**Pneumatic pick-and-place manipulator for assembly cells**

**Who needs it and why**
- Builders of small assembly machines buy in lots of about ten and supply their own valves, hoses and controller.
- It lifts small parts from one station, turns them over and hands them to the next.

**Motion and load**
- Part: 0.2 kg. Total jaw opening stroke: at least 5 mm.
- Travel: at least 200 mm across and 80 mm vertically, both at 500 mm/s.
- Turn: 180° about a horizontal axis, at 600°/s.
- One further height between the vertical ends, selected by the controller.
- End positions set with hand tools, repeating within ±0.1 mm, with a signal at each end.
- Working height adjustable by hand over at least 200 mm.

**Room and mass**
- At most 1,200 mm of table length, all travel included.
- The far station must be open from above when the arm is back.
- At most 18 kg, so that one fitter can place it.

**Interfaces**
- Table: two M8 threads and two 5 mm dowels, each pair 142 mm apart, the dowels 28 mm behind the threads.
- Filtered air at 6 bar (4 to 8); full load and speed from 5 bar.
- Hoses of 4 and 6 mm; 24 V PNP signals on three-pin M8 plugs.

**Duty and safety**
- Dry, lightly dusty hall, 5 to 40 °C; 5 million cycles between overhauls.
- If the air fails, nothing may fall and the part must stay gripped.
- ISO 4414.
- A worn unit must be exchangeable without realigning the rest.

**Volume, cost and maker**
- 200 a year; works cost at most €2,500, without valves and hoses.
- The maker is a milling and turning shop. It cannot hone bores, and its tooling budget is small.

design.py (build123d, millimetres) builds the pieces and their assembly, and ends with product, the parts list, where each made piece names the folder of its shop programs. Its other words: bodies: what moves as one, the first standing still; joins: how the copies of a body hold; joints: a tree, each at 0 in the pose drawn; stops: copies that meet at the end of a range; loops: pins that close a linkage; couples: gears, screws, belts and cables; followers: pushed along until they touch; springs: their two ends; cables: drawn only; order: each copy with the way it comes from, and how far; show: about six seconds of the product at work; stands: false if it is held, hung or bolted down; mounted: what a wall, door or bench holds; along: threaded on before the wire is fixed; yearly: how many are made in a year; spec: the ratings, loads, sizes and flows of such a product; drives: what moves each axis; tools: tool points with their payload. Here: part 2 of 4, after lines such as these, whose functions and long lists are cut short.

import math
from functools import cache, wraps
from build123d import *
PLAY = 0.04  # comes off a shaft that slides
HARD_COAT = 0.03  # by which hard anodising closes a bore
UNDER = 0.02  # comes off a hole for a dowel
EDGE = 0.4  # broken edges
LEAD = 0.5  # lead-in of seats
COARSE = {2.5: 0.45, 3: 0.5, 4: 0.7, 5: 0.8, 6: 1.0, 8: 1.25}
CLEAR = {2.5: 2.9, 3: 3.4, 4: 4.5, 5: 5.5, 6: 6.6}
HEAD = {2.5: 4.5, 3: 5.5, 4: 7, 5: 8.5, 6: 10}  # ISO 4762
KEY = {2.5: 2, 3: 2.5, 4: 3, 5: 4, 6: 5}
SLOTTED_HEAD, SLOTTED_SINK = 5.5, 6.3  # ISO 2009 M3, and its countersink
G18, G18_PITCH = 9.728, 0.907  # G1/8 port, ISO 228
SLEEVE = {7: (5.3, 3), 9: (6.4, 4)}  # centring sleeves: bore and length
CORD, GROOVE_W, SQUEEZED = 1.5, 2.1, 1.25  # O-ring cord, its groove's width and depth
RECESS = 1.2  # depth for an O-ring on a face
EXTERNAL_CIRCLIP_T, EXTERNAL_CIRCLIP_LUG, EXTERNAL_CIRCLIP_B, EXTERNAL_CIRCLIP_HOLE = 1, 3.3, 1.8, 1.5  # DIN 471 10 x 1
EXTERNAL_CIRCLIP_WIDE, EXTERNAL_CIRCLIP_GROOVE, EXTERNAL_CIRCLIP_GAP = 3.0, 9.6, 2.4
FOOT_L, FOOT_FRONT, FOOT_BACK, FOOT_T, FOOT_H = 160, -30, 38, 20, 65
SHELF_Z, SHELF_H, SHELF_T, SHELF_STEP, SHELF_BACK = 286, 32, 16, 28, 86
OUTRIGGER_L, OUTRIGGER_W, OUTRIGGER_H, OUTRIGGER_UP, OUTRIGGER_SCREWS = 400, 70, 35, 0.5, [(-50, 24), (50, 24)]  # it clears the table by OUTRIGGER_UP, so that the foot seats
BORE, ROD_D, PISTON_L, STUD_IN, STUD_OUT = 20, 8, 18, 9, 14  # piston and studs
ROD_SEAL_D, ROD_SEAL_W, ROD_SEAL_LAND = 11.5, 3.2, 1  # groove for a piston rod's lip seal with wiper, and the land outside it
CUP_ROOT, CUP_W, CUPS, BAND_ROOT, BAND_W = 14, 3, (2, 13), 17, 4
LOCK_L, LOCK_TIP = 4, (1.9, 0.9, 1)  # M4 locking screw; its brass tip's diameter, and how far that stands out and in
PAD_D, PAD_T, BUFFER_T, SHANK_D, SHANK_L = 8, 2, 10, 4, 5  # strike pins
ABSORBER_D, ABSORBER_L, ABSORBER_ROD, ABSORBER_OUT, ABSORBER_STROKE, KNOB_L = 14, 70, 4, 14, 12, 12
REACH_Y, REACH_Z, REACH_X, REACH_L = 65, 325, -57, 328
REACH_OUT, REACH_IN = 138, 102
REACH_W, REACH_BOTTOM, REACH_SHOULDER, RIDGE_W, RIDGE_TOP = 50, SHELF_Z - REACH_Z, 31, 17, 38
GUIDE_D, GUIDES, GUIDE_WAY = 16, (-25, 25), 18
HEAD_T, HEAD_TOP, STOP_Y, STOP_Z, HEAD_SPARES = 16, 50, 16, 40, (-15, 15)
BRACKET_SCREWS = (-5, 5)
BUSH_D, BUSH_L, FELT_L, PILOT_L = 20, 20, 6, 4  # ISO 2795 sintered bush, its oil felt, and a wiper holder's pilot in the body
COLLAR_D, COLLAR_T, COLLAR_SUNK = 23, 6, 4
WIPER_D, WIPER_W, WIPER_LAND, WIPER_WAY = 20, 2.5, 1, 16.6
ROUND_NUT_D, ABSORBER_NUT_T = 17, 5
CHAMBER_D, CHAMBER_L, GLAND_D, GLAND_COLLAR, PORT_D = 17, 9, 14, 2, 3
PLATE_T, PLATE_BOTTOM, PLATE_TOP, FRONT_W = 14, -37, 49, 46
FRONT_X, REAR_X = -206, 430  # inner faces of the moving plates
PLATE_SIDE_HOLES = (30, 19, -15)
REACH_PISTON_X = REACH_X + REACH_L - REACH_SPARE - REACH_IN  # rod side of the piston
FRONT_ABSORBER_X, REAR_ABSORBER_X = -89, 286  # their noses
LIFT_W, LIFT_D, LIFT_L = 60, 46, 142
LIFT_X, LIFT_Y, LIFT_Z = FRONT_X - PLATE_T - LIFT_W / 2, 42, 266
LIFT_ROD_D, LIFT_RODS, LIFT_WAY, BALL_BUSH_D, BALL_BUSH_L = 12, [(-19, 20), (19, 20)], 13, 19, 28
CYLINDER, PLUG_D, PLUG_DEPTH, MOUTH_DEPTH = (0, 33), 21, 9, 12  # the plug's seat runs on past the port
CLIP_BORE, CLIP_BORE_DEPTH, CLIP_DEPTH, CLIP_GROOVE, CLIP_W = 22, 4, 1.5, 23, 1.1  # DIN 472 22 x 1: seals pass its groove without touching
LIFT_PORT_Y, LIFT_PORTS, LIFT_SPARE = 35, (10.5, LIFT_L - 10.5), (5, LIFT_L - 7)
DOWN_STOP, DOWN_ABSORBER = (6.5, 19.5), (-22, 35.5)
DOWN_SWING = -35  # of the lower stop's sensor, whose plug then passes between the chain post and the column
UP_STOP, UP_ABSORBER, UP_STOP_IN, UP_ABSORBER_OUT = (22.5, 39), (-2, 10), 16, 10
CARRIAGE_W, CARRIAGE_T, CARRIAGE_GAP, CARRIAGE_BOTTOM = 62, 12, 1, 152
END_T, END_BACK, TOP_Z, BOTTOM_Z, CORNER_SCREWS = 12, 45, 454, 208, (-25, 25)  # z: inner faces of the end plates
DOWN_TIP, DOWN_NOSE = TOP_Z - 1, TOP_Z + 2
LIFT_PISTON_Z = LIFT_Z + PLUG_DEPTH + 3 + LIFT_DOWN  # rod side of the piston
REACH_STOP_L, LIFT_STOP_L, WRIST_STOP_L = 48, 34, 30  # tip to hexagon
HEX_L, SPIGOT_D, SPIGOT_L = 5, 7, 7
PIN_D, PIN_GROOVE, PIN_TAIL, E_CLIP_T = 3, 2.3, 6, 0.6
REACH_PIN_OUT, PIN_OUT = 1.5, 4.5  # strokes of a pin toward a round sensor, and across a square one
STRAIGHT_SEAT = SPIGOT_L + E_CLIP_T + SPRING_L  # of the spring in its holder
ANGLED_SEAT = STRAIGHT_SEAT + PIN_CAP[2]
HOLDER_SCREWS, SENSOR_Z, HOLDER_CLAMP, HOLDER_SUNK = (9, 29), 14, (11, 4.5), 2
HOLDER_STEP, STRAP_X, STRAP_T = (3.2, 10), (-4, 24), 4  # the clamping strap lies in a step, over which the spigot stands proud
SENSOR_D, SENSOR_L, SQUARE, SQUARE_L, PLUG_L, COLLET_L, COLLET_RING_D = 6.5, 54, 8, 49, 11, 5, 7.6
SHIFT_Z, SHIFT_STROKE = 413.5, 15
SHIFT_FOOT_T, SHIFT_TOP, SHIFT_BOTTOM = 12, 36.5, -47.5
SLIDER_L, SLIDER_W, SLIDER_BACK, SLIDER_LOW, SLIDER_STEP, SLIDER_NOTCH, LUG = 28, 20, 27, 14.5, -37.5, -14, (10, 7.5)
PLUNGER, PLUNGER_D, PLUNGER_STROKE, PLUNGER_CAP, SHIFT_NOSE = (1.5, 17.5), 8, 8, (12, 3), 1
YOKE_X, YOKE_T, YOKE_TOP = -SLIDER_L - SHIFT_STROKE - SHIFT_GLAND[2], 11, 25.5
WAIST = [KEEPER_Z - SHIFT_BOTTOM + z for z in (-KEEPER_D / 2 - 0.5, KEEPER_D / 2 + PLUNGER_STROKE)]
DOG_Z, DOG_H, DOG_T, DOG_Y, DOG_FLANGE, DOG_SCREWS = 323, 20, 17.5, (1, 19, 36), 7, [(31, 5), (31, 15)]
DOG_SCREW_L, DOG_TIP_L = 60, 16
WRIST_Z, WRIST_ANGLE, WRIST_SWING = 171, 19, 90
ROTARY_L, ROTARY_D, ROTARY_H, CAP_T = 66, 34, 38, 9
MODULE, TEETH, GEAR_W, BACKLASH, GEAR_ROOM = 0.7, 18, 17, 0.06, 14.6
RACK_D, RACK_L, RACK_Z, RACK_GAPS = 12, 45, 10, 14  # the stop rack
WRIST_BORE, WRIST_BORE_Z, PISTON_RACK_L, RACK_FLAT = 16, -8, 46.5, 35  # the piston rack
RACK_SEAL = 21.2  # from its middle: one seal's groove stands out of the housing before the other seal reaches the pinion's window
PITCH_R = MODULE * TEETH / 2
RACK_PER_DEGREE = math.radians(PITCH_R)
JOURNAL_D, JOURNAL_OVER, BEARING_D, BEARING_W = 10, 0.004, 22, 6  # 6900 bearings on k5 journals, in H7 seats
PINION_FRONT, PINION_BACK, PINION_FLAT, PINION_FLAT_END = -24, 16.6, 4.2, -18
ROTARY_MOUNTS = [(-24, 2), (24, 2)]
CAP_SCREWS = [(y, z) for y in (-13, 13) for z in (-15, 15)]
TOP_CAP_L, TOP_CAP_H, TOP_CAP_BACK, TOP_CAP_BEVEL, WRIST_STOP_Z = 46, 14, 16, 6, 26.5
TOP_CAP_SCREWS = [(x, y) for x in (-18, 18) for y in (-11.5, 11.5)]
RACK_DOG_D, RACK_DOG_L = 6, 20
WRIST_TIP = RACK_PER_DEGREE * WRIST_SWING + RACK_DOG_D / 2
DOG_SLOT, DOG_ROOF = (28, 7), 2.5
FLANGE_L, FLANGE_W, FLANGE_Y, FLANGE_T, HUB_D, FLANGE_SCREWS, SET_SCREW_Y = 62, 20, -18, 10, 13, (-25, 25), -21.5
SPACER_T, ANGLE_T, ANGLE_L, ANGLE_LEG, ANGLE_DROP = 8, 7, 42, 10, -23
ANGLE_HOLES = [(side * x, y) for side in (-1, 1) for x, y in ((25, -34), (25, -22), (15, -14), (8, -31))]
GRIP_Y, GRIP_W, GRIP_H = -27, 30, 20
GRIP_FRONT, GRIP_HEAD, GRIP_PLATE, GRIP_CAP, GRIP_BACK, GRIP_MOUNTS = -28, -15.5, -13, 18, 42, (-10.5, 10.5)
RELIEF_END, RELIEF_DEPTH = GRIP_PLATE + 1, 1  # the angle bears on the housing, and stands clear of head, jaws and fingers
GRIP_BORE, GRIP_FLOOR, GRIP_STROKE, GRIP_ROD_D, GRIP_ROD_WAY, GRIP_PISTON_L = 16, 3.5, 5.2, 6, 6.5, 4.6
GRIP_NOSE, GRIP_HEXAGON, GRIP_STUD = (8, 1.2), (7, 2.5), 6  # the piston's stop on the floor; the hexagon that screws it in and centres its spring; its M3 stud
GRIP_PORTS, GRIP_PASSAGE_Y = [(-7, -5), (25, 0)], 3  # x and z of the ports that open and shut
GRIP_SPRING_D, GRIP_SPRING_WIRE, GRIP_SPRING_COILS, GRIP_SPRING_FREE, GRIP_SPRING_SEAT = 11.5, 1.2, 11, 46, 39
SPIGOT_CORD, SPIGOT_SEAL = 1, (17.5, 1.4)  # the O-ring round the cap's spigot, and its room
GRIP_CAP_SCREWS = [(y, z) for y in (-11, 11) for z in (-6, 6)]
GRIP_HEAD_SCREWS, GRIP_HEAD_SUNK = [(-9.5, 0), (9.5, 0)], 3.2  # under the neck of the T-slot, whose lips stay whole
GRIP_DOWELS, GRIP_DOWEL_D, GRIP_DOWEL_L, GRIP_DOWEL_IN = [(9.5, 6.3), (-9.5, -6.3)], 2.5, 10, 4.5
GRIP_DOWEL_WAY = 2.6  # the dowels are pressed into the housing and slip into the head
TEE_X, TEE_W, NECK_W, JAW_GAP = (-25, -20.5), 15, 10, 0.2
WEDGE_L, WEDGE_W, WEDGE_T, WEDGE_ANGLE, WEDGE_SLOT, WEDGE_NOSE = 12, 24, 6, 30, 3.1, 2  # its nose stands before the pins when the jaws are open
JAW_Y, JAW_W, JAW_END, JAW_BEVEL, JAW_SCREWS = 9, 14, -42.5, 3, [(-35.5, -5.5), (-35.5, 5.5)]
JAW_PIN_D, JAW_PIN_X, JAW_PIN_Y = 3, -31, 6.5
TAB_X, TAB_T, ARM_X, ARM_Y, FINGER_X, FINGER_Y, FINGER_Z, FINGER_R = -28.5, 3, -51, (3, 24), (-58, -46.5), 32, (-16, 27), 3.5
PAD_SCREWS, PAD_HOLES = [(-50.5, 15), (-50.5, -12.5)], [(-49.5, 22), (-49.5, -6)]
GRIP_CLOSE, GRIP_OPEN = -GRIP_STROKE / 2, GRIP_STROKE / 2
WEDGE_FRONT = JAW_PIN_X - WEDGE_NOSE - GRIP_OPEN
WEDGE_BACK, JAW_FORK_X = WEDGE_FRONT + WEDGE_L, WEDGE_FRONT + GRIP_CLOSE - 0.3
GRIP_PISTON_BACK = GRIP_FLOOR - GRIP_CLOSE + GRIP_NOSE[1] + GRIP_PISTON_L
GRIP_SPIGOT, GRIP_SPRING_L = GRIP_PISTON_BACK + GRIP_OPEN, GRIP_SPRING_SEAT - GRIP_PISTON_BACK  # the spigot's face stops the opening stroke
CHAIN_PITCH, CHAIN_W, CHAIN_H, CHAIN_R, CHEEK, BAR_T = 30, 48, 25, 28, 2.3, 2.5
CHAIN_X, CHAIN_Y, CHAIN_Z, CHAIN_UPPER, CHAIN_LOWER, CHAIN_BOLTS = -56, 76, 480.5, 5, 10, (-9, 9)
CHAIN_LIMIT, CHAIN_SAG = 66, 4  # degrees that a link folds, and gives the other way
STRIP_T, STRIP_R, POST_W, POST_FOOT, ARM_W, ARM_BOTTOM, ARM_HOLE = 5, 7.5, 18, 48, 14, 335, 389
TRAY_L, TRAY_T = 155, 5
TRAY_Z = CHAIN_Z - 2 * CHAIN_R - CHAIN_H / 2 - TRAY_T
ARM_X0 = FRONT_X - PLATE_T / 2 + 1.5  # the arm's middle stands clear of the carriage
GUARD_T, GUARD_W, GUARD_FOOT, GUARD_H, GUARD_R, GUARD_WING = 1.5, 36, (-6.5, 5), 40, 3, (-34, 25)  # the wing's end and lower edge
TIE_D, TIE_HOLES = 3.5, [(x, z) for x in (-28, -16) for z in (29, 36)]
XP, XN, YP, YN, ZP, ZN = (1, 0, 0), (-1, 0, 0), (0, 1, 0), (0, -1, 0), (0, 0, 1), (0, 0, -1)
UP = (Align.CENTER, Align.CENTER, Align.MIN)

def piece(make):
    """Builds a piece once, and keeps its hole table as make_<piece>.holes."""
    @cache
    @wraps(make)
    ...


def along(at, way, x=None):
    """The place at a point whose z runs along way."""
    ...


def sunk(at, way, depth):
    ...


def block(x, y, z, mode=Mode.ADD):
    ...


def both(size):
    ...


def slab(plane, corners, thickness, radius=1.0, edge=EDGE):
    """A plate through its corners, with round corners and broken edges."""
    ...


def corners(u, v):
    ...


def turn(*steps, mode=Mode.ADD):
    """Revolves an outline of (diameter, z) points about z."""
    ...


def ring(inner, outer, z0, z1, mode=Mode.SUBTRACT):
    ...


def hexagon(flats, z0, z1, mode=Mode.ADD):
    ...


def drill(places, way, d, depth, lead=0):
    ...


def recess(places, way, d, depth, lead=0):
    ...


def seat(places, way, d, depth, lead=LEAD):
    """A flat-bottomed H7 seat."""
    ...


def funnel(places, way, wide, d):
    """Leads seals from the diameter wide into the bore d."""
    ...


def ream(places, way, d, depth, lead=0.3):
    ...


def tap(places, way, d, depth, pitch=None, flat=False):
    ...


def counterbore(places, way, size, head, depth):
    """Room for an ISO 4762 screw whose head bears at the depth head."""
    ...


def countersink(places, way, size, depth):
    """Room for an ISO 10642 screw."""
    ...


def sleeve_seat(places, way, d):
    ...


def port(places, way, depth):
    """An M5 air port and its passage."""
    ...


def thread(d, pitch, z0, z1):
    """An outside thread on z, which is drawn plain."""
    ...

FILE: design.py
@piece
def make_stop_plunger():
    """From the slider's underside along z to the absorber's rod; its waist keeps it in, and tells the sensor when it hangs free."""
    d, (cap, thick), top = PLUNGER_D - PLAY, PLUNGER_CAP, SHIFT_NOSE - 2 - SHIFT_BOTTOM
    with BuildPart() as plunger:
        turn((0, -thick), (cap - 1, -thick), (cap, LEAD - thick), (cap, 0), (d, 0), (d, top - LEAD), (d - 1, top), (0, top))
        ring(5.5, PLUNGER_D, *WAIST)
        recess([(0, 0, top)], ZN, ABSORBER_ROD + 0.5, ABSORBER_OUT - PLUNGER_STROKE - 2)
    return plunger.part


DOG_AXIS = (-CARRIAGE_W / 2 - SHIFT_FOOT_T + PLUNGER[0] + LIFT_W / 2, PLUNGER[1] - CARRIAGE_GAP - CARRIAGE_T / 2)  # under the plunger


@piece
def make_stop_dog():
    """Lies on the lift body's side at x = 0."""
    front, step, back = DOG_Y
    screws = [(0, y, z) for y, z in DOG_SCREWS]
    with BuildPart() as dog:
        block((-DOG_T, 0), (front, back), (0, DOG_H))
        block((-DOG_T, -DOG_FLANGE), (step, back), (0, DOG_H), Mode.SUBTRACT)
        tap([(*DOG_AXIS, DOG_H)], ZN, 8, DOG_H + 2, 1)
        drill(screws, XN, CLEAR[4], DOG_FLANGE)
        sleeve_seat(screws, XN, 7)
    return dog.part


@piece
def make_dog_screw():
    with BuildPart() as screw:
        turn((0, 0), (5.2, 0), (6, 0.4), (6, DOG_TIP_L), (8, DOG_TIP_L + 1), (8, DOG_SCREW_L - HEX_L - 0.6), (6.7, DOG_SCREW_L - HEX_L), (6.7, DOG_SCREW_L), (0, DOG_SCREW_L))
        with BuildSketch(Plane.XY.offset(DOG_SCREW_L - HEX_L)):
            Circle(8)
            RegularPolygon(3, 6, major_radius=False, mode=Mode.SUBTRACT)
        extrude(amount=HEX_L, mode=Mode.SUBTRACT)
        thread(8, 1, DOG_SCREW_L - HEX_L, DOG_TIP_L)
    return screw.part


# ---------------------------------------------------------------- rotary module

@piece
def make_rotary_housing():
    mounts = [(x, ROTARY_D / 2, z) for x, z in ROTARY_MOUNTS]
    with BuildPart() as housing:
        slab(Plane.YZ.offset(-ROTARY_L / 2), corners(both(ROTARY_D), both(ROTARY_H)), ROTARY_L)
        ream([(ROTARY_L / 2, 0, RACK_Z)], XN, RACK_D, ROTARY_L + 0.5, LEAD)
        ream([(ROTARY_L / 2, 0, WRIST_BORE_Z)], XN, WRIST_BORE, ROTARY_L + 0.5, 0)
        recess([(0, -ROTARY_D / 2, 0)], YP, GEAR_ROOM, ROTARY_D - 8)
        for side in (-1, 1):
            seat([(0, side * ROTARY_D / 2, 0)], (0, -side, 0), BEARING_D, (ROTARY_D - GEAR_W) / 2)
            funnel([(side * ROTARY_L / 2, 0, WRIST_BORE_Z)], (-side, 0, 0), WRIST_BORE + 0.7, WRIST_BORE)
            tap([(side * ROTARY_L / 2, y, z) for y, z in CAP_SCREWS], (-side, 0, 0), 3, 7)
        with BuildSketch(Plane.XY.offset(RACK_Z)):
            SlotOverall(*DOG_SLOT)
        extrude(amount=ROTARY_H, mode=Mode.SUBTRACT)
        counterbore([(x, y, -ROTARY_H / 2) for x, y in TOP_CAP_SCREWS], ZP, 3, 3.5, ROTARY_H)
        tap(mounts, YN, 5, 10.5)
        sleeve_seat(mounts, YN, 7)
    return housing.part


@piece
def make_rotary_end_cap():
    """Lies on the housing at x = 0 and faces +x."""
    with BuildPart() as cap:
        slab(Plane.YZ, corners(both(ROTARY_D), both(ROTARY_H)), CAP_T)
        counterbore([(CAP_T, y, z) for y, z in CAP_SCREWS], XN, 3, 3.2, CAP_T)
        tap([(CAP_T, 0, RACK_Z)], XN, 8, CAP_T + 2, 1)
        port([(CAP_T, 0, -RACK_Z)], XN, CAP_T)
        recess([(0, 0, WRIST_BORE_Z)], XP, WRIST_BORE + 2 * CORD, RECESS)
    return cap.part


@piece
def make_rotary_top_cap():
    """Stands on the housing at z = 0."""
    front, back, high, bevel = -ROTARY_D / 2, TOP_CAP_BACK, TOP_CAP_H, TOP_CAP_BEVEL
    with BuildPart() as cap:
        slab(Plane.YZ.offset(-TOP_CAP_L / 2), [(front, 0), (back, 0), (back, high - bevel), (back - bevel, high), (front + bevel, high), (front, high - bevel)], TOP_CAP_L, 0, 0)
        with BuildSketch():
            SlotOverall(*DOG_SLOT)
        extrude(amount=high - DOG_ROOF, mode=Mode.SUBTRACT)
        for side in (-1, 1):
            tap([(side * TOP_CAP_L / 2, 0, WRIST_STOP_Z - ROTARY_H / 2)], (-side, 0, 0), 8, TOP_CAP_L / 2 - RACK_DOG_D / 2, 1)  # each stop screws in to the middle of the swing
        tap([(x, y, 0) for x, y in TOP_CAP_SCREWS], ZP, 3, 6.5)
    return cap.part


@piece
def make_pinion():
    base, root, tip = PITCH_R * math.cos(math.radians(20)), PITCH_R - 1.25 * MODULE, PITCH_R + MODULE
    roll = lambda r: math.sqrt(max((r / base) ** 2 - 1, 0))
    half = lambda r: (math.pi * MODULE / 2 - BACKLASH) / (2 * PITCH_R) + roll(PITCH_R) - math.atan(roll(PITCH_R)) - roll(r) + math.atan(roll(r))
    flank = lambda r, side: (r * math.cos(half(r)), side * r * math.sin(half(r)))
    radii = [base + (tip - base) * k / 4 for k in range(5)]
    d, clip = JOURNAL_D + JOURNAL_OVER, GEAR_W / 2 + BEARING_W
    with BuildPart() as pinion:
        with BuildSketch(mode=Mode.PRIVATE) as tooth:
            with BuildLine():
                for side in (-1, 1):
                    Spline(*[flank(r, side) for r in radii])
                Line(flank(tip, -1), flank(tip, 1))
                Polyline(flank(base, -1), flank(root - 0.5, -1), flank(root - 0.5, 1), flank(base, 1))
            make_face()
        with BuildSketch():
            Circle(root)
            with PolarLocations(0, TEETH):
                add(tooth.sketch)
        extrude(amount=GEAR_W / 2, both=True)
        turn((0, PINION_FRONT), (d - 1, PINION_FRONT), (d - 0.05, PINION_FRONT + LEAD), (d - 0.05, -clip), (d, -clip), (d, clip), (EXTERNAL_CIRCLIP_GROOVE, clip), (EXTERNAL_CIRCLIP_GROOVE, clip + CLIP_W),
             (d, clip + CLIP_W), (d, PINION_BACK - LEAD), (d - 1, PINION_BACK), (0, PINION_BACK))  # groove for DIN 471 10 x 1
        block(both(d), (-d, -PINION_FLAT), (PINION_FRONT, PINION_FLAT_END), Mode.SUBTRACT)
        tap([(0, 0, PINION_FRONT)], ZP, 4, 9.5)
    return pinion.part


def rack(bore, length, distance, flat):
    """Along z, at a distance from the pinion's axis, with its teeth on a flat toward +x."""
    d = bore - PLAY - HARD_COAT
    line, pitch, slope = distance - PITCH_R, math.pi * MODULE, math.tan(math.radians(20))
    gap = lambda x: pitch / 4 + (x - line) * slope
    root, top = line - 1.25 * MODULE, line + MODULE
    Cylinder(d / 2, length)
    chamfer(edges().filter_by(GeomType.CIRCLE), LEAD)
    block((top, d), both(d), both(flat), Mode.SUBTRACT)
    with BuildSketch(Plane.XZ, mode=Mode.PRIVATE) as gaps:
        with GridLocations(0, pitch, 1, RACK_GAPS):
            Polygon((root, -gap(root)), (top, -gap(top)), (top, gap(top)), (root, gap(root)), align=None)
    extrude(gaps.sketch, d, both=True, mode=Mode.SUBTRACT)


@piece
def make_piston_rack():
    with BuildPart() as piston:
        rack(WRIST_BORE, PISTON_RACK_L, -WRIST_BORE_Z, RACK_FLAT)
        for z in (-RACK_SEAL, RACK_SEAL):
            ring(WRIST_BORE - 2 * SQUEEZED, WRIST_BORE, z - GROOVE_W / 2, z + GROOVE_W / 2)
    return piston.part


@piece
def make_stop_rack():
    with BuildPart() as stop:
        rack(RACK_D, RACK_L, RACK_Z, RACK_L)  # its flat vents the rooms at both ends
        ream([(-RACK_D / 2, 0, 0)], XP, RACK_DOG_D - UNDER, RACK_D / 2, 0)
    return stop.part


@piece
def make_wrist_flange():
    """Its back lies on y = 0; its hub bears on the front bearing's inner ring."""
    hub, screws = -GEAR_W / 2 - BEARING_W - FLANGE_Y, [(x, -FLANGE_T, 0) for x in FLANGE_SCREWS]
    with BuildPart() as flange:
        slab(Plane.XZ, corners(both(FLANGE_L), both(FLANGE_W)), FLANGE_T)
        with BuildSketch(Plane.XZ):
            Circle(HUB_D / 2)
        extrude(amount=-hub)
        seat([(0, hub, 0)], YN, JOURNAL_D, hub + FLANGE_Y - PINION_FRONT + 0.3, 0.3)
        countersink([(0, -FLANGE_T, 0)], YP, 4, 4)
        tap([(0, SET_SCREW_Y - FLANGE_Y, FLANGE_W / 2)], ZN, 5, 7.5)
        tap(screws, YP, 5, FLANGE_T + 1.6)
        sleeve_seat(screws, YP, 7)
    return flange.part


@piece
def make_wrist_spacer():
    with BuildPart() as spacer:
        slab(Plane.XZ, corners(both(FLANGE_L), both(FLANGE_W)), SPACER_T, edge=1)
        drill([(x, 0, 0) for x in FLANGE_SCREWS], YN, CLEAR[5], SPACER_T)
        sleeve_seat([(x, 0, 0) for x in FLANGE_SCREWS], YN, 7)
        sleeve_seat([(x, -SPACER_T, 0) for x in FLANGE_SCREWS], YP, 7)
    return spacer.part


@piece
def make_gripper_angle():
    """Its back lies on y = 0; the gripper hangs under its leg."""
    mounts = [(0, GRIP_Y + y, ANGLE_DROP) for y in GRIP_MOUNTS]
    with BuildPart() as angle:
        slab(Plane.XY.offset(ANGLE_DROP), corners(both(FLANGE_L), (-ANGLE_L, 0)), FLANGE_W / 2 - ANGLE_DROP)
        block(both(FLANGE_L), (-ANGLE_L, -ANGLE_T), (ANGLE_DROP + ANGLE_LEG, FLANGE_W), Mode.SUBTRACT)
        block((-FLANGE_L / 2, RELIEF_END), (-ANGLE_L, 0), (ANGLE_DROP, ANGLE_DROP + RELIEF_DEPTH), Mode.SUBTRACT)
        counterbore([(x, -ANGLE_T, 0) for x in FLANGE_SCREWS], YP, 5, 4, ANGLE_T)
        sleeve_seat([(x, 0, 0) for x in FLANGE_SCREWS], YN, 7)
        tap(mounts, ZP, 4, ANGLE_LEG + 1.4)
        sleeve_seat(mounts, ZP, 7)
        drill([(x, y, ANGLE_DROP) for x, y in ANGLE_HOLES], ZP, CLEAR[5], ANGLE_LEG)
    return angle.part


# ---------------------------------------------------------------- gripper

def gripper_block(x0, x1):
    slab(Plane.YZ.offset(x0), corners(both(GRIP_W), both(GRIP_H)), x1 - x0, edge=0.3)


@piece
def make_gripper_housing():
    mounts, (port_x, port_z), (seal_d, seal_l) = [(0, y, GRIP_H / 2) for y in GRIP_MOUNTS], GRIP_PORTS[0], SPIGOT_SEAL
    with BuildPart() as housing:
        gripper_block(GRIP_PLATE, GRIP_CAP)
        recess([(GRIP_CAP, 0, 0)], XN, seal_d, seal_l, 0.2)
        seat([(GRIP_CAP, 0, 0)], XN, GRIP_BORE, GRIP_CAP - GRIP_FLOOR, 0)
        funnel([(GRIP_CAP - seal_l, 0, 0)], XN, GRIP_BORE + 0.8, GRIP_BORE)
        ream([(GRIP_FLOOR, 0, 0)], XN, GRIP_ROD_D, GRIP_FLOOR - GRIP_PLATE)
        recess([(GRIP_PLATE, 0, 0)], XP, GRIP_ROD_D + 2 * SQUEEZED, GROOVE_W, 0.3)
        port([(port_x, GRIP_W / 2, port_z)], YN, GRIP_W / 2 - GRIP_PASSAGE_Y)
        drill([(GRIP_FLOOR, GRIP_PASSAGE_Y, port_z)], XN, 2.5, GRIP_FLOOR - port_x)
        tap([(GRIP_CAP, y, z) for y, z in GRIP_CAP_SCREWS], XN, 3, 7)
        tap([(GRIP_PLATE, y, z) for y, z in GRIP_HEAD_SCREWS], XP, 3, 6.5)
        ream([(GRIP_PLATE, y, z) for y, z in GRIP_DOWELS], XP, GRIP_DOWEL_D - UNDER, GRIP_DOWEL_IN, 0.2)
        drill(mounts, ZN, CLEAR[4], GRIP_H)
        sleeve_seat(mounts, ZN, 7)
    return housing.part


@piece
def make_gripper_cap():
    """Holds the spring that keeps the grip when the air fails."""
    pocket, (port_x, port_z) = GRIP_SPRING_D + 0.5, GRIP_PORTS[1]
    with BuildPart() as cap:
        gripper_block(GRIP_CAP, GRIP_BACK)
        with BuildSketch(Plane.YZ.offset(GRIP_CAP)):
            Circle(GRIP_BORE / 2 - 0.05)
        extrude(amount=GRIP_SPIGOT - GRIP_CAP)
        chamfer(cap.faces().sort_by(Axis.X)[0].edges(), EDGE)
        recess([(GRIP_SPIGOT, 0, 0)], XP, pocket, GRIP_SPRING_SEAT - GRIP_SPIGOT, 0.3)
        port([(port_x, GRIP_W / 2, port_z)], YN, (GRIP_W - pocket) / 2 + 0.5)
        counterbore([(GRIP_BACK, y, z) for y, z in GRIP_CAP_SCREWS], XN, 3, 5, GRIP_BACK - GRIP_CAP)
    return cap.part


@piece
def make_grip_spring():
    with BuildPart() as spring:
        ring(GRIP_SPRING_D - 2 * GRIP_SPRING_WIRE, GRIP_SPRING_D, 0, GRIP_SPRING_L, Mode.ADD)
    return spring.part


@piece
def make_gripper_plate():
    """Lies between head and housing, and keeps the rod's seal in."""
    thickness = GRIP_PLATE - GRIP_HEAD
    with BuildPart() as plate:
        slab(Plane.YZ.offset(GRIP_HEAD), corners(both(GRIP_W), both(GRIP_H)), thickness, edge=0)
        drill([(GRIP_PLATE, 0, 0)], XN, GRIP_ROD_WAY, thickness)
        drill([(GRIP_PLATE, y, z) for y, z in GRIP_HEAD_SCREWS], XN, CLEAR[3], thickness)
        drill([(GRIP_PLATE, y, z) for y, z in GRIP_DOWELS], XN, CLEAR[2.5], thickness)
    return plate.part


@piece
def make_gripper_head():
    with BuildPart() as head:
        gripper_block(GRIP_FRONT, GRIP_HEAD)
        block(TEE_X, both(GRIP_W), both(TEE_W), Mode.SUBTRACT)
        block((GRIP_FRONT, TEE_X[0]), both(GRIP_W), both(NECK_W), Mode.SUBTRACT)
        drill([(GRIP_HEAD, 0, 0)], XN, GRIP_ROD_WAY, GRIP_HEAD - TEE_X[1])
        counterbore([(TEE_X[1], y, z) for y, z in GRIP_HEAD_SCREWS], XP, 3, GRIP_HEAD_SUNK, GRIP_HEAD - TEE_X[1])
        ream([(GRIP_HEAD, y, z) for y, z in GRIP_DOWELS], XN, GRIP_DOWEL_WAY, 3.2, 0.2)
    return head.part


@piece
def make_gripper_piston():
    """From the wedge's back along z, tightened to 0.9 N m. Unscrewed from behind, it frees wedge and jaws to slide out of the head."""
    d, head, (nose, nose_l), (flats, hexagon_l), end = GRIP_ROD_D - PLAY, GRIP_BORE - 0.1, GRIP_NOSE, GRIP_HEXAGON, GRIP_PISTON_BACK - WEDGE_BACK
    face, corner = end - GRIP_PISTON_L, flats + 0.8
    with BuildPart() as piston:
        turn((0, -GRIP_STUD), (2.2, -GRIP_STUD), (3, 0.4 - GRIP_STUD), (3, -1), (2.2, -1), (2.2, 0), (d - 0.8, 0), (d, 0.7), (d, face - nose_l), (nose, face - nose_l), (nose, face),
             (head - 0.6, face), (head, face + 0.3), (head, end - 0.3), (head - 0.6, end), (corner, end), (corner, end + hexagon_l), (0, end + hexagon_l))
        ring(GRIP_BORE - 2 * SQUEEZED, GRIP_BORE, (face + end - GROOVE_W) / 2, (face + end + GROOVE_W) / 2)
        with BuildSketch(Plane.XY.offset(end)):
            Circle(flats)
            RegularPolygon(flats / 2, 6, major_radius=False, mode=Mode.SUBTRACT)
        extrude(amount=hexagon_l, mode=Mode.SUBTRACT)
        thread(3, COARSE[3], -GRIP_STUD, -1)
    return piston.part


@piece
def make_gripper_wedge():
    """Its two slots draw the jaws' pins together as it goes forward, with the same force all the way."""
    behind = -GRIP_CLOSE / math.cos(math.radians(WEDGE_ANGLE)) + 0.3
    with BuildPart() as wedge:
        with BuildSketch():
            Polygon(*corners((WEDGE_FRONT, WEDGE_BACK), both(WEDGE_W)), align=None)
            for side in (-1, 1):
                with Locations(Location((JAW_PIN_X, side * JAW_PIN_Y), -side * WEDGE_ANGLE) * Pos(behind - WEDGE_L / 2, 0)):
                    SlotCenterToCenter(WEDGE_L, WEDGE_SLOT, mode=Mode.SUBTRACT)
        extrude(amount=WEDGE_T / 2, both=True)
        tap([(WEDGE_BACK, 0, 0)], XN, 3, GRIP_STUD + 1)
    return wedge.part


@piece
def make_gripper_jaw():
    gap, w, shoulder = PLAY, JAW_W / 2, GRIP_FRONT - JAW_GAP
    with BuildPart() as jaw:
        slab(Plane.XY.offset(-GRIP_H / 2), [(shoulder, -w), (shoulder, w), (JAW_END + JAW_BEVEL, w), (JAW_END, w - JAW_BEVEL), (JAW_END, -w)], GRIP_H, 0, 0)
        block((shoulder, TEE_X[1] - gap), both(JAW_W), both(NECK_W - 2 * JAW_GAP))
        block((TEE_X[0] + gap, TEE_X[1] - gap), both(JAW_W), both(TEE_W - 2 * gap))
        block((JAW_FORK_X, TEE_X[1]), both(JAW_W), both(WEDGE_T + JAW_GAP), Mode.SUBTRACT)
        ream([(JAW_PIN_X, JAW_PIN_Y - JAW_Y, GRIP_H / 2)], ZN, JAW_PIN_D - UNDER, GRIP_H + 0.5)
        tap([(x, w, z) for x, z in JAW_SCREWS], YN, 3, JAW_W + 1)
    return jaw.part


def finger(side):
    """A tab on the jaw, an arm, and a cross plate with two pad screws."""
    tab, (tip, heel), way = JAW_Y + JAW_W / 2, FINGER_X, (0, -side, 0)
    outline = [(TAB_X, tab), (TAB_X, tab + TAB_T), (JAW_END, tab + TAB_T), (JAW_END, ARM_Y[1]), (heel, ARM_Y[1] + 4), (heel, FINGER_Y), (tip, FINGER_Y), (tip, ARM_Y[1]), (ARM_X, ARM_Y[1]), (ARM_X, ARM_Y[0]), (JAW_END, ARM_Y[0]), (JAW_END, tab)]
    with BuildPart() as part:
        with BuildSketch() as plan:
            Polygon(*outline, align=None)
            fillet([v for v in plan.vertices() if any(math.dist((v.X, v.Y), outline[k]) < 0.01 for k in (2, 4, 8, 11))], FINGER_R)  # room for the cutter
        extrude(amount=GRIP_H / 2, both=True)
        block(FINGER_X, (ARM_Y[1], FINGER_Y), FINGER_Z)
        if side < 0:
            mirror(about=Plane.XZ, mode=Mode.REPLACE)
        drill([(x, side * (tab + TAB_T), z) for x, z in JAW_SCREWS], way, CLEAR[3], TAB_T)
        tap([(x, side * FINGER_Y, z) for x, z in PAD_SCREWS], way, 4, FINGER_Y - ARM_Y[1] + 1.4)
        drill([(x, side * FINGER_Y, z) for x, z in PAD_HOLES], way, 2, 4)
    return part.part


@piece
def make_rear_finger():
    return finger(1)


@piece
def make_front_finger():
    return finger(-1)


# ---------------------------------------------------------------- chain brackets

def strip(width, *path, thickness=STRIP_T, radius=STRIP_R):
    """Flat steel, bent along a centre line of (y, z) points."""
    with BuildSketch(Plane.YZ, mode=Mode.PRIVATE) as side:
        with BuildLine():
            FilletPolyline(*path, radius=radius + thickness / 2)
        trace(line_width=thickness)
    extrude(side.sketch, width / 2, both=True)


POST_H = CHAIN_Z + CHAIN_H / 2 - REACH_Z - HEAD_TOP  # from the head to the underside of its upper leg
POST_L = CHAIN_Y + CHAIN_W / 2 - REACH_Y + REACH_W / 2
ARM_H = TRAY_Z - ARM_BOTTOM
ARM_L = CHAIN_Y + CHAIN_W / 2 - REACH_Y + FRONT_W / 2
POST_HOLES = [(REACH_W / 2 + y, STRIP_T) for y in BRACKET_SCREWS] + [(POST_L - CHAIN_W / 2 + y, POST_H + STRIP_T) for y in CHAIN_BOLTS]

POST_KEY_HOLE = (REACH_W / 2 + STOP_Y, STRIP_T)  # over the inner stop's locking screw
ARM_SCREWS = [(FRONT_X - PLATE_T / 2 - ARM_X0, REACH_Z + z - ARM_BOTTOM) for z in PLATE_SIDE_HOLES[:2]]


@piece
def make_chain_post():
    """Stands on the front head, flush with its side at y = 0."""
    t = STRIP_T / 2
    with BuildPart() as post:
        strip(POST_W, (POST_FOOT, t), (t, t), (t, POST_H + t), (POST_L, POST_H + t))
        drill([(0, y, z) for y, z in [*POST_HOLES, POST_KEY_HOLE]], ZN, CLEAR[4], STRIP_T)
    return post.part


@piece
def make_chain_arm():
    """Lies on the front plate's side at y = 0."""
    t = STRIP_T / 2
    with BuildPart() as arm:
        strip(ARM_W, (-t, 0), (-t, ARM_H - t), (ARM_L, ARM_H - t))
        drill([(x, -STRIP_T, z) for x, z in ARM_SCREWS], YP, CLEAR[5], STRIP_T)
        drill([(-1.5, -STRIP_T, ARM_HOLE - ARM_BOTTOM)], YP, CLEAR[5], STRIP_T)
        tap([(0, ARM_L - CHAIN_W / 2 + y, ARM_H) for y in CHAIN_BOLTS], ZN, 4, STRIP_T + 1.4)
    return arm.part


@piece
def make_chain_tray():
    with BuildPart() as tray:
        with BuildSketch():
            with Locations(((TRAY_L - ARM_W) / 2, 0)):
                RectangleRounded(TRAY_L, CHAIN_W, 2)
        extrude(amount=TRAY_T)
        drill([(0, y, TRAY_T) for y in CHAIN_BOLTS], ZN, CLEAR[4], TRAY_T)
    return tray.part


@piece
def make_line_guard():
    """Stands across the chain's mouth and shields the lines from the lift. They rise before it, are tied to its wing and leave to the rear."""
    (back, tip), (wing, low), t = GUARD_FOOT, GUARD_WING, GUARD_T / 2
    with BuildPart() as guard:
        strip(GUARD_W, (tip, t), (back + t, t), (back + t, low + 5), thickness=GUARD_T, radius=GUARD_T)
        slab(Plane.XZ.offset(-back - GUARD_T), corners((wing, GUARD_W / 2), (low, GUARD_H)), GUARD_T, GUARD_R, 0)
        drill([(x, back, z) for x, z in TIE_HOLES], YP, TIE_D, GUARD_T)
        drill([(x, 0, GUARD_T) for x in CHAIN_BOLTS], ZN, CLEAR[4], GUARD_T)
    return guard.part


# ---------------------------------------------------------------- bought parts

def shank(d, length, top=0):
    tip = min(0.12 * d, 0.6)
    return [(d, top), (d, tip - length), (d - 2 * tip, -length), (0, -length)]


@cache
def cap_screw(d, length):
    with BuildPart() as screw:
        turn((0, d), (0.9 * HEAD[d], d), (HEAD[d], 0.9 * d), (HEAD[d], 0), *shank(d, length))
        hexagon(KEY[d], 0.45 * d, d, Mode.SUBTRACT)
    return screw.part


@cache
def flat_screw(d, length):
    with BuildPart() as screw:
        turn((0, 0), (2.24 * d, 0), *shank(d, length, -0.62 * d))
        hexagon(KEY[d] - 0.5, -0.44 * d, 0, Mode.SUBTRACT)
    return screw.part


def make_slotted_screw():
    """ISO 2009 M3x12."""
    rim = (SLOTTED_SINK - SLOTTED_HEAD) / 2
    with BuildPart() as screw:
        turn((0, 0), (SLOTTED_HEAD, 0), (SLOTTED_HEAD, -rim), *shank(3, 12, (3 - SLOTTED_SINK) / 2))
        block(both(SLOTTED_SINK), both(0.8), (-0.8, 0), Mode.SUBTRACT)
    return screw.part


@cache
def button_screw(d, length):
    head, high = 1.9 * d, 0.55 * d
    with BuildPart() as screw:
        with BuildSketch(Plane.XZ):
            with BuildLine():
                Polyline((0.4 * d, high), (0, high), *[(x / 2, z) for x, z in reversed(shank(d, length))], (head / 2, 0), (head / 2, 0.15 * high))
                RadiusArc((head / 2, 0.15 * high), (0.4 * d, high), -d)
            make_face()
        revolve(axis=Axis.Z)
        hexagon(KEY[d] - 0.5, 0.4 * high, high, Mode.SUBTRACT)
    return screw.part


@cache
def set_screw(d, length):
    with BuildPart() as screw:
        turn((0, 0), *shank(d, length))
        hexagon(d / 2, -0.39 * length, 0, Mode.SUBTRACT)
    return screw.part


def locking_screw():
    """A steel set screw and its brass tip, from the tip's end along z."""
    d, out, sunk_in = LOCK_TIP
    with BuildPart() as screw:
        turn((0, out + sunk_in), (d, out + sunk_in), (d, out), (3.2, out), (4, out + 0.4), (4, LOCK_L - 0.4), (3.2, LOCK_L), (0, LOCK_L))
        hexagon(2, LOCK_L - 1.5, LOCK_L, Mode.SUBTRACT)
    with BuildPart() as tip:
        Cylinder(d / 2, out + sunk_in, align=UP)
    return screw.part, tip.part


def make_round_nut():
    with BuildPart() as part:
        ring(ABSORBER_D, ROUND_NUT_D, 0, ABSORBER_NUT_T, Mode.ADD)
        with PolarLocations(ROUND_NUT_D / 2, 4, 45):
            Box(1.4, 2.5, ABSORBER_NUT_T, align=UP, mode=Mode.SUBTRACT)
    return part.part


@cache
def nut(d, flats, high):
    with BuildPart() as part:
        hexagon(flats, 0, high)
        turn((d, 0), (flats, 0), (1.16 * flats, 0.12 * high), (1.16 * flats, 0.88 * high), (flats, high), (d, high), mode=Mode.INTERSECT)
    return part.part


@cache
def nylon_nut(d, flats, high):
    with BuildPart() as part:
        add(nut(d, flats, high))
        turn((d, high), (0.94 * flats, high), (0.8 * flats, high + 1.8), (d, high + 1.8))
    return part.part


@cache
def tube(inner, outer, length):
    with BuildPart() as part:
        ring(inner, outer, 0, length, Mode.ADD)
    return part.part


@cache
def dowel(d, length):
    with BuildPart() as pin:
        Cylinder(d / 2, length, align=UP)
        chamfer(pin.edges().filter_by(GeomType.CIRCLE), 0.1 * d)
    return pin.part


@cache
def o_ring(inner, cord=CORD):
    with BuildPart() as seal:
        Torus((inner + cord) / 2, cord / 2)
    return seal.part


@cache
def centring_sleeve(d):
    bore, length = SLEEVE[d]
    with BuildPart() as sleeve:
        ring(bore, d, *both(length), Mode.ADD)
        chamfer(sleeve.edges().filter_by(GeomType.CIRCLE).group_by(SortBy.RADIUS)[-1], 0.2)
    return sleeve.part


def make_piston_cup():
    """Its lips open toward +z."""
    with BuildPart() as cup:
        turn((CUP_ROOT, 0), (BORE - 0.4, 0), (BORE + 1, 2.3), (BORE - 0.8, 2.6), (17.4, 1.2), (16.4, 1.2), (CUP_ROOT + 1.4, 2.6), (CUP_ROOT, 2.6))
    return cup.part


def make_rod_seal():
    """Its sealing lips open toward -z, its wiper toward +z."""
    w, rod, groove = ROD_SEAL_W, ROD_D, ROD_SEAL_D
    with BuildPart() as seal:
        turn((rod + 0.2, 0.2), (rod - 0.5, 0.5), (rod + 0.2, 1.7), (rod + 0.2, 2.2), (rod - 0.3, w), (rod + 0.3, w), (rod + 1.2, 2.4), (rod + 1.4, w), (groove, w), (groove, 1.7),
             (groove + 0.4, 0.5), (groove - 0.4, 0.2), (groove - 1.4, 1.3), (rod + 1.4, 1.3))
    return seal.part


def make_wiper_ring():
    """Its lip points toward -z."""
    with BuildPart() as wiper:
        turn((GUIDE_D - 0.3, 0), (GUIDE_D + 0.4, 0), (GUIDE_D + 1.6, 1.1), (GUIDE_D + 1.8, 0), (WIPER_D, 0), (WIPER_D, WIPER_W), (WIPER_WAY, WIPER_W), (WIPER_WAY, 1.5))
    return wiper.part


def make_guide_bush():
    with BuildPart() as bush:
        ring(GUIDE_D, BUSH_D, 0, BUSH_L, Mode.ADD)
        chamfer(bush.edges().filter_by(GeomType.CIRCLE), EDGE)
    return bush.part


def make_ball_bush():
    """Its cage; the balls, which stand out of it and bear on the rod, are left out"""
    cage = LIFT_ROD_D + PLAY
    with BuildPart() as bush:
        turn((cage, 0), (BALL_BUSH_D - 1, 0), (BALL_BUSH_D, 1), (BALL_BUSH_D, BALL_BUSH_L - 1), (BALL_BUSH_D - 1, BALL_BUSH_L), (cage, BALL_BUSH_L))
        for z in (0, BALL_BUSH_L - 0.5):
            ring(LIFT_ROD_D + 1, BALL_BUSH_D - 3, z, z + 0.5)  # its lip seals
    return bush.part


def make_external_circlip_ring():
    inner = EXTERNAL_CIRCLIP_GROOVE / 2  # it sits on the groove's floor
    across = EXTERNAL_CIRCLIP_GAP / 2 + EXTERNAL_CIRCLIP_WIDE / 2  # from the middle to a plier hole
    with BuildPart() as ring:
        with BuildSketch() as flat:
            with Locations((0, 0.2 * EXTERNAL_CIRCLIP_B)):
                Circle(inner + 0.8 * EXTERNAL_CIRCLIP_B)  # off centre: the ring thins towards its lugs
            with Locations((-across, -0.6 * inner), (across, -0.6 * inner)):
                Rectangle(EXTERNAL_CIRCLIP_WIDE, inner + EXTERNAL_CIRCLIP_LUG, align=(Align.CENTER, Align.MAX))
            Circle(inner + EXTERNAL_CIRCLIP_LUG, mode=Mode.INTERSECT)
            Circle(inner, mode=Mode.SUBTRACT)
            Rectangle(EXTERNAL_CIRCLIP_GAP, inner + 2 * EXTERNAL_CIRCLIP_LUG, align=(Align.CENTER, Align.MAX), mode=Mode.SUBTRACT)
            fillet(flat.vertices(), 0.15 * EXTERNAL_CIRCLIP_B)
            down = math.sqrt((inner + EXTERNAL_CIRCLIP_LUG - EXTERNAL_CIRCLIP_HOLE) ** 2 - across**2)
            with Locations((-across, -down), (across, -down)):
                Circle(EXTERNAL_CIRCLIP_HOLE / 2, mode=Mode.SUBTRACT)  # for the pliers
        extrude(amount=EXTERNAL_CIRCLIP_T)
    return ring.part


def make_bore_circlip():
    """DIN 472 22 x 1, sprung into its groove."""
    outer, lugs = CLIP_GROOVE / 2, [(side * 4.5, -8.2) for side in (-1, 1)]
    with BuildPart() as clip:
        with BuildSketch():
            Circle(outer)
            with Locations((0, -0.5)):
                Circle(outer - 2, mode=Mode.SUBTRACT)
            with Locations(*lugs):
                Circle(2)
                Circle(1, mode=Mode.SUBTRACT)
            Rectangle(5.1, CLIP_GROOVE, align=(Align.CENTER, Align.MAX), mode=Mode.SUBTRACT)
        extrude(amount=1)
    return clip.part


def make_guide_band():
    with BuildPart() as band:
        ring(BAND_ROOT, BORE - PLAY - HARD_COAT, 0.05, BAND_W - 0.05, Mode.ADD)
        block((0, BORE), both(1), (0, BAND_W), Mode.SUBTRACT)
    return band.part


def make_e_clip():
    with BuildPart() as clip:
        ring(PIN_GROOVE, 6.3, 0, E_CLIP_T, Mode.ADD)
        block((0, 4), both(1.94), (0, E_CLIP_T), Mode.SUBTRACT)
    return clip.part


def absorber(d, length, rod, out):
    """A shock absorber's threaded body along z from its nose, and its rod, which stands out of the nose."""
    with BuildPart() as body:
        turn((rod + 0.1, 0), (d - 1.4, 0), (d, 0.7), (d, length - 0.7), (d - 1.4, length), (0, length), (0, 2 * out), (rod + 0.1, 2 * out))
    with BuildPart() as ram:
        turn((0, -out), (rod - 0.6, -out), (rod, 0.3 - out), (rod, 0.8 * out), (0, 0.8 * out))
    return body.part, ram.part


def knob(d, length):
    with BuildPart() as part:
        turn((0, 0), (d, 0), (d, length - 1.5), (d - 2.4, length), (0, length))
        block(both(d), both(d / 10), (length - 1.2, length), Mode.SUBTRACT)
    return part.part


def sensor_plug(z):
    """M8 plug with three pins, IEC 61076-2-104."""
    turn((0, z), (6.4, z), (6.4, z + 1.5), (7.6, z + 1.5), (7.6, z + 4), (6.4, z + 4), (6.4, z + 5), (8, z + 5), (8, z + PLUG_L), (6, z + PLUG_L), (6, z + 5), (0, z + 5))
    with Locations((1.7, 0, z + 5), (-1.7, 0, z + 5), (0, 1.7, z + 5)):
        Cylinder(0.5, 5, align=UP)


def make_round_sensor():
    with BuildPart() as sensor:
        Cylinder(SENSOR_D / 2, SENSOR_L - PLUG_L, align=UP)
        sensor_plug(SENSOR_L - PLUG_L)
        block(both(3), (-SENSOR_D / 2 - 1.2, 0), (SENSOR_L - PLUG_L - 6.5, SENSOR_L - PLUG_L - 0.5))  # its lamp
    return sensor.part


def make_square_sensor():
    """Along z; it is screwed on at two M3 holes, and senses sideways at z = 0."""
    with BuildPart() as sensor:
        block(both(SQUARE), both(SQUARE), (-5, SQUARE_L - 5))
        chamfer(sensor.edges().filter_by(Axis.Z), 0.5)
        sensor_plug(SQUARE_L - 5)
        with Locations(*[along((0, 0, z), YP) for z in HOLDER_SCREWS]):
            Cylinder(1.5, SQUARE, mode=Mode.SUBTRACT)
    return sensor.part


def make_sensor_collet():
    with BuildPart() as collet:
        add(nut(SENSOR_D + 0.1, 9, COLLET_L))
        ring(SENSOR_D + 0.1, 8, -COLLET_L, 0, Mode.ADD)
        ring(SENSOR_D, COLLET_RING_D, 0.5, COLLET_L - 0.5)
    return collet.part


def make_collet_ring():
    """The slit ring that the collet's head draws onto the sensor."""
    with BuildPart() as jaws:
        ring(SENSOR_D - 0.06, COLLET_RING_D, 0.5, COLLET_L - 0.5, Mode.ADD)
        block((0, COLLET_RING_D), both(0.8), (0, COLLET_L), Mode.SUBTRACT)
    return jaws.part


def push_in(at, way, d, tube_d, length):
    """A push-in socket for a hose."""
    with Locations(along(at, way)):
        turn((0, 0), (d, 0), (d, length - 2.5), (d - 2.5, length - 2.5), (d - 2.5, length - 1.2), (d, length - 1.2), (d, length), (0, length))
        turn((0, 2), (tube_d, 2), (tube_d, length), (0, length), mode=Mode.SUBTRACT)


def banjo_bolt(thread_d, thread_l, d, length):
    with BuildPart(mode=Mode.PRIVATE) as bolt:
        turn((0, -thread_l), (thread_d - 1, -thread_l), (thread_d, LEAD - thread_l), (thread_d, 0), (d, 0), (d, 0.75 * length), (0, 0.75 * length))
        with Locations((0, 0, 0.75 * length)):
            add(nut(0.4 * d, 0.9 * d, 0.25 * length))
        Cylinder(0.2 * d, length - 2, align=UP)
        block(both(0.4 * d), both(0.8), (length - 3, length - 2), Mode.SUBTRACT)  # the needle's slot
    add(bolt.part)


def throttle(thread_d, thread_l, d, length, reach, tube_d):
    """A banjo with a needle throttle along z; its hose leaves along x."""
    high, way = 0.42 * length, thread_d / 2
    with BuildPart() as banjo:
        banjo_bolt(thread_d, thread_l, d, length)
        with Locations(along((0, 0, high), XP)):
            Cylinder(0.44 * d, 0.6 * reach, align=UP)
        push_in((0.6 * reach, 0, high), XP, tube_d + 3.5, tube_d, 0.4 * reach)
        with Locations(along((0, 0, high), XP), along((0, 0, high), ZN)):
            Cylinder(way / 2, reach, align=UP, mode=Mode.SUBTRACT)
    return banjo.part


VALVE_AXIS, VALVE_L = 9, 42
ELBOW_L = 4  # from an elbow's knee to its shoulder
VALVE_BRANCHES = [(27, 13, 58, 23), (38, -13, 54, 17)]  # root, splay, slope, and length to the elbow's knee
KNEES = [Pos(x, 0, VALVE_AXIS) * Rot(splay, 0, 0) * Rot(0, -slope, 0) * Pos(length, 0, 0) for x, splay, slope, length in VALVE_BRANCHES]


def make_check_valve():
    """A banjo along z with a pilot check valve along x; one branch takes the lifting air, the other the pilot air."""
    with BuildPart() as valve:
        banjo_bolt(5, 4, 10, 19)
        with Locations(along((0, 0, VALVE_AXIS), XP)):
            turn((0, 0), (8, 0), (8, 17), (9, 17), (9, VALVE_L), (0, VALVE_L))
        with Locations(along((8, 0, VALVE_AXIS), XP)):
            add(nut(5, 9, 8))
        for knee, (*_, length) in zip(KNEES, VALVE_BRANCHES):
            with Locations(knee * along((-ELBOW_L, 0, 0), XN)):
                Cylinder(3.6, length - ELBOW_L, align=UP)
                turn((0, 0), (5, 0), (5, 5.5), (2.5, 5.5), (2.5, length - ELBOW_L), (0, length - ELBOW_L), mode=Mode.SUBTRACT)
        with Locations(along((0, 0, VALVE_AXIS), XP), along((0, 0, VALVE_AXIS), ZN)):
            Cylinder(1.25, VALVE_BRANCHES[0][0] + 1, align=UP, mode=Mode.SUBTRACT)
    return valve.part


def make_valve_elbow():
    """Its knee is the origin; it sits on a branch that comes from -x, and its hose leaves at 60 degrees."""
    way = (math.cos(math.radians(60)), 0, -math.sin(math.radians(60)))
    with BuildPart() as elbow:
        Sphere(3.5)
        with Locations(along((0, 0, 0), XN), along((0, 0, 0), way)):
            Cylinder(3.3, ELBOW_L, align=UP)
        with Locations(along((-ELBOW_L, 0, 0), XN)):
            Cylinder(2.5, 4, align=UP)
        push_in(sunk((0, 0, 0), way, ELBOW_L), way, 8.5, 4, 10.5)
        with Locations(along((0, 0, 0.1), XN), along((0, 0.1, 0), way)):
            Cylinder(1.25, ELBOW_L + 4, align=UP, mode=Mode.SUBTRACT)
    return elbow.part


def make_port_plug():
    with BuildPart() as plug:
        turn((0, 3), (13, 3), (14, 2.5), (14, 0), *shank(G18, 8))
        hexagon(5, -2, 3, Mode.SUBTRACT)
    return plug.part


CHEEK_OUT, CHEEK_IN, CHAIN_PIN = CHAIN_W / 2, CHAIN_W / 2 - 2 * CHEEK - 0.4, 6


def chain_sides(outline, pins=None, eyes=None):
    """Side plates through an outline in x and z: inner cheeks with pins at x = pins, outer cheeks with eyes at x = eyes."""
    r, step = CHAIN_H / 2, CHEEK_OUT - CHEEK
    with BuildPart(mode=Mode.PRIVATE) as side:
        slab(Plane.XZ.offset(-CHEEK_OUT), outline, CHEEK_OUT - CHEEK_IN, 0, 0)
        if pins is not None:
            with Locations(along((pins, 0, 0), YP)):
                turn((0, step - 0.4), (2 * r + 0.6, step - 0.4), (2 * r + 0.6, CHEEK_OUT), (0, CHEEK_OUT), mode=Mode.SUBTRACT)
                turn((0, CHEEK_IN), (2 * r, CHEEK_IN), (2 * r, step - 0.4), (CHAIN_PIN, step - 0.4), (CHAIN_PIN, CHEEK_OUT - 0.3), (3, CHEEK_OUT - 0.3), (3, step), (0, step))
        if eyes is not None:
            with Locations(along((eyes, 0, 0), YP)):
                turn((0, CHEEK_IN), (2 * r + 0.6, CHEEK_IN), (2 * r + 0.6, step), (CHAIN_PIN + 0.2, step), (CHAIN_PIN + 0.2, CHEEK_OUT), (0, CHEEK_OUT), mode=Mode.SUBTRACT)
                ring(CHAIN_PIN + 0.2, 2 * r, step, CHEEK_OUT, Mode.ADD)
        mirror(about=Plane.XZ)
    add(side.part)


CHAIN_RELIEF = CHAIN_H / 2 * math.tan(math.radians(CHAIN_LIMIT / 2 + 1))


def make_chain_link():
    """From its eyes at x = 0 to its pins; it folds toward -z."""
    r, p = CHAIN_H / 2, CHAIN_PITCH
    with BuildPart() as link:
        chain_sides([(0, 0), (CHAIN_RELIEF, -r), (p - CHAIN_RELIEF, -r), (p, 0), (p - 0.6, r), (0.6, r)], pins=p, eyes=0)
        for z in ((-r, BAR_T - r), (r - BAR_T, r)):
            block((10, p - 9), both(2 * CHEEK_IN), z)
        for side in (-1, 1):
            for z in ((BAR_T - r, 6), (7.5, r)):
                block((11, p - r), (side * (CHEEK_OUT - 1.5), side * CHEEK_OUT), z, Mode.SUBTRACT)  # the hollow between two cheeks, with its rib
    return link.part


def make_chain_fixed_end():
    r, tip, bolts = CHAIN_H / 2, -30, REACH_X - HEAD_T / 2 - CHAIN_X
    with BuildPart() as end:
        chain_sides([(0, 0), (-0.6, r), (tip, r), (tip, r - 4), (-16, 2), (-CHAIN_RELIEF, -r)], pins=0)
        block((tip, -2), both(2 * CHEEK_IN), (r - BAR_T, r))
        for y in range(-15, 16, 6):
            block((tip, tip + 10), (y - 1, y + 1), (0, r), Mode.SUBTRACT)  # comb for cable ties
        countersink([(bolts, y, r - BAR_T) for y in CHAIN_BOLTS], ZP, 4, BAR_T)
    return end.part


def make_chain_moving_end():
    r, bolts = CHAIN_H / 2, CHAIN_X + (CHAIN_UPPER - CHAIN_LOWER) * CHAIN_PITCH - ARM_X0
    with BuildPart() as end:
        chain_sides([(0, 0), (CHAIN_RELIEF, -r), (r, -r + 6), (r, r), (0.6, r)], eyes=0)
        block((0, r), both(2 * CHEEK_IN - 0.6), (r - BAR_T, r))
        block((9, r), both(2 * CHEEK_IN), (r - BAR_T, r))
        drill([(bolts, y, r - BAR_T) for y in CHAIN_BOLTS], ZP, CLEAR[4], BAR_T)
    return end.part


# ---------------------------------------------------------------- places

def into(at, way):
    """The place of a screw or fitting that bears at a point and goes in along way."""
    return along(at, tuple(-w for w in way))


def point(place, *at):
    return [round(v, 4) for v in (place * Pos(*at)).position]


def heading(place, way=ZP):
    return [round(v, 6) for v in (place * Pos(*way)).position - place.position]


OUTRIGGER = Pos(0, FOOT_BACK, OUTRIGGER_UP)
SHELF = Pos(0, 0, SHELF_Z)
REACH = Pos(REACH_X, REACH_Y, REACH_Z)
HEADS = [REACH * Pos(REACH_L, 0, 0), REACH * Rot(0, 0, 180)]  # rear, front
PLATES = [Pos(REAR_X, REACH_Y, REACH_Z), Pos(FRONT_X, REACH_Y, REACH_Z)]
LIFT = Pos(LIFT_X, LIFT_Y, LIFT_Z)
TOP, BOTTOM = Pos(LIFT_X, LIFT_Y, TOP_Z), Pos(LIFT_X, LIFT_Y, BOTTOM_Z)
CARRIAGE_Y = LIFT_Y - CARRIAGE_GAP
SHIFT = Pos(LIFT_X - CARRIAGE_W / 2 - SHIFT_FOOT_T, CARRIAGE_Y - CARRIAGE_T / 2, SHIFT_Z)
YOKE = SHIFT * Pos(YOKE_X, 0, 0)
DOG = Pos(LIFT_X - LIFT_W / 2, LIFT_Y, DOG_Z)
ROTARY = Pos(LIFT_X, CARRIAGE_Y - CARRIAGE_T - ROTARY_D / 2, WRIST_Z)
END_CAPS = [ROTARY * Rot(0, 0, turned) * Pos(ROTARY_L / 2, 0, 0) for turned in (180, 0)]  # left, right
RACK_X = RACK_PER_DEGREE * WRIST_ANGLE
PISTON_RACK, STOP_RACK = ROTARY * along((RACK_X, 0, WRIST_BORE_Z), XP, ZP), ROTARY * along((-RACK_X, 0, RACK_Z), XP, ZN)
WRIST = ROTARY * Rot(0, -WRIST_ANGLE, 0)
PINION = WRIST * Rot(-90, 0, 0)
FLANGE = WRIST * Pos(0, FLANGE_Y, 0)
SPACER = FLANGE * Pos(0, -FLANGE_T, 0)
ANGLE = SPACER * Pos(0, -SPACER_T, 0)
GRIP = ANGLE * Pos(0, GRIP_Y, ANGLE_DROP - GRIP_H / 2)
GRIP_PISTON = GRIP * along((WEDGE_BACK, 0, 0), XP, YP)
SIDES = [GRIP, GRIP * Rot(180, 0, 0)]  # rear and front jaw
SLOTS = [side * Pos(JAW_PIN_X, JAW_PIN_Y, 0) * Rot(0, 0, -WEDGE_ANGLE) for side in SIDES]  # at each jaw's pin, with x into the wedge's slot
PISTONS = [along((REACH_PISTON_X, REACH_Y, REACH_Z), XN), Pos(LIFT_X + CYLINDER[0], LIFT_Y + CYLINDER[1], LIFT_PISTON_Z)]
GUIDE_ENDS = [head * along((0, 0, z), XN) for head in HEADS for z in GUIDES]  # into the body
WIPER_HOLDERS = [place * Pos(0, 0, COLLAR_SUNK - HEAD_T) for place in GUIDE_ENDS]
ROD_EYES = [PLATES[0] * along((0, 0, 0), XP), BOTTOM * along((*CYLINDER, 0), ZN)]
REACH_GLAND = HEADS[0] * along((CHAMBER_L, 0, 0), XP)
LIFT_PLUGS = [LIFT * along((*CYLINDER, LIFT_L - PLUG_DEPTH), ZP), LIFT * along((*CYLINDER, PLUG_DEPTH), ZN)]
SHIFT_PISTON, SHIFT_BUSH = YOKE * along((0, 0, 0), XP), SHIFT * along((-SLIDER_L, 0, 0), XP, ZP)
PLUNGER_AT = SHIFT * Pos(*PLUNGER, SHIFT_BOTTOM)
POST, ARM = Pos(REACH_X - HEAD_T / 2, REACH_Y - REACH_W / 2, REACH_Z + HEAD_TOP), Pos(ARM_X0, REACH_Y - FRONT_W / 2, ARM_BOTTOM)
GUARD = Pos(ARM_X0, CHAIN_Y, TRAY_Z + TRAY_T + BAR_T) * Rot(0, 0, -90)
VALVE = LIFT * along((-LIFT_W / 2, LIFT_PORT_Y, LIFT_PORTS[0]), XN, ZP)

# Stop screws, each from its tip: reach out and in, lift down and up, wrist left and right
STOPS = [along((REAR_X - PAD_T - REACH_OUT, REACH_Y - STOP_Y, REACH_Z + STOP_Z), XN, YP), along((FRONT_X + PAD_T + REACH_IN, REACH_Y + STOP_Y, REACH_Z + STOP_Z), XP, YP),
         TOP * Pos(*DOWN_STOP, DOWN_TIP - TOP_Z) * Rot(0, 0, DOWN_SWING), LIFT * along((*UP_STOP, LIFT_L - UP_STOP_IN), ZP, YP),
         ROTARY * along((-WRIST_TIP, 0, WRIST_STOP_Z), XN, ZP), ROTARY * along((WRIST_TIP, 0, WRIST_STOP_Z), XP, ZP)]
STOP_LENGTHS = [length for length in (REACH_STOP_L, LIFT_STOP_L, WRIST_STOP_L) for _ in range(2)]
HOLDERS = [place * Pos(0, 0, length + HEX_L) for place, length in zip(STOPS, STOP_LENGTHS)]
SPRING_SEATS, PIN_STROKES = [STRAIGHT_SEAT] * 2 + [ANGLED_SEAT] * 4, [REACH_PIN_OUT] * 2 + [PIN_OUT] * 4
SPIGOT_R = (SPIGOT_D - PLAY) / 2
STRAP = Pos(0, SPIGOT_R, 0) * Rot(0, 0, -math.degrees(math.asin((SPIGOT_R - HOLDER_STEP[0]) / STRAP_X[1]))) * along((0, STRAP_T, 0), YN, XP)  # in its holder
# Absorbers, each from its nose: reach out and in, lift down and up, intermediate stop; wrist left and right
ABSORBERS = [along((REAR_ABSORBER_X, REACH_Y + STOP_Y, REACH_Z + STOP_Z), XN), along((FRONT_ABSORBER_X, REACH_Y - STOP_Y, REACH_Z + STOP_Z), XP),
             TOP * Pos(*DOWN_ABSORBER, DOWN_NOSE - TOP_Z), LIFT * Pos(*UP_ABSORBER, LIFT_L + UP_ABSORBER_OUT - ABSORBER_L), SHIFT * Pos(*PLUNGER, SHIFT_NOSE)]
SMALL_ABSORBERS = [cap * along((0, 0, RACK_Z), XP) for cap in END_CAPS]
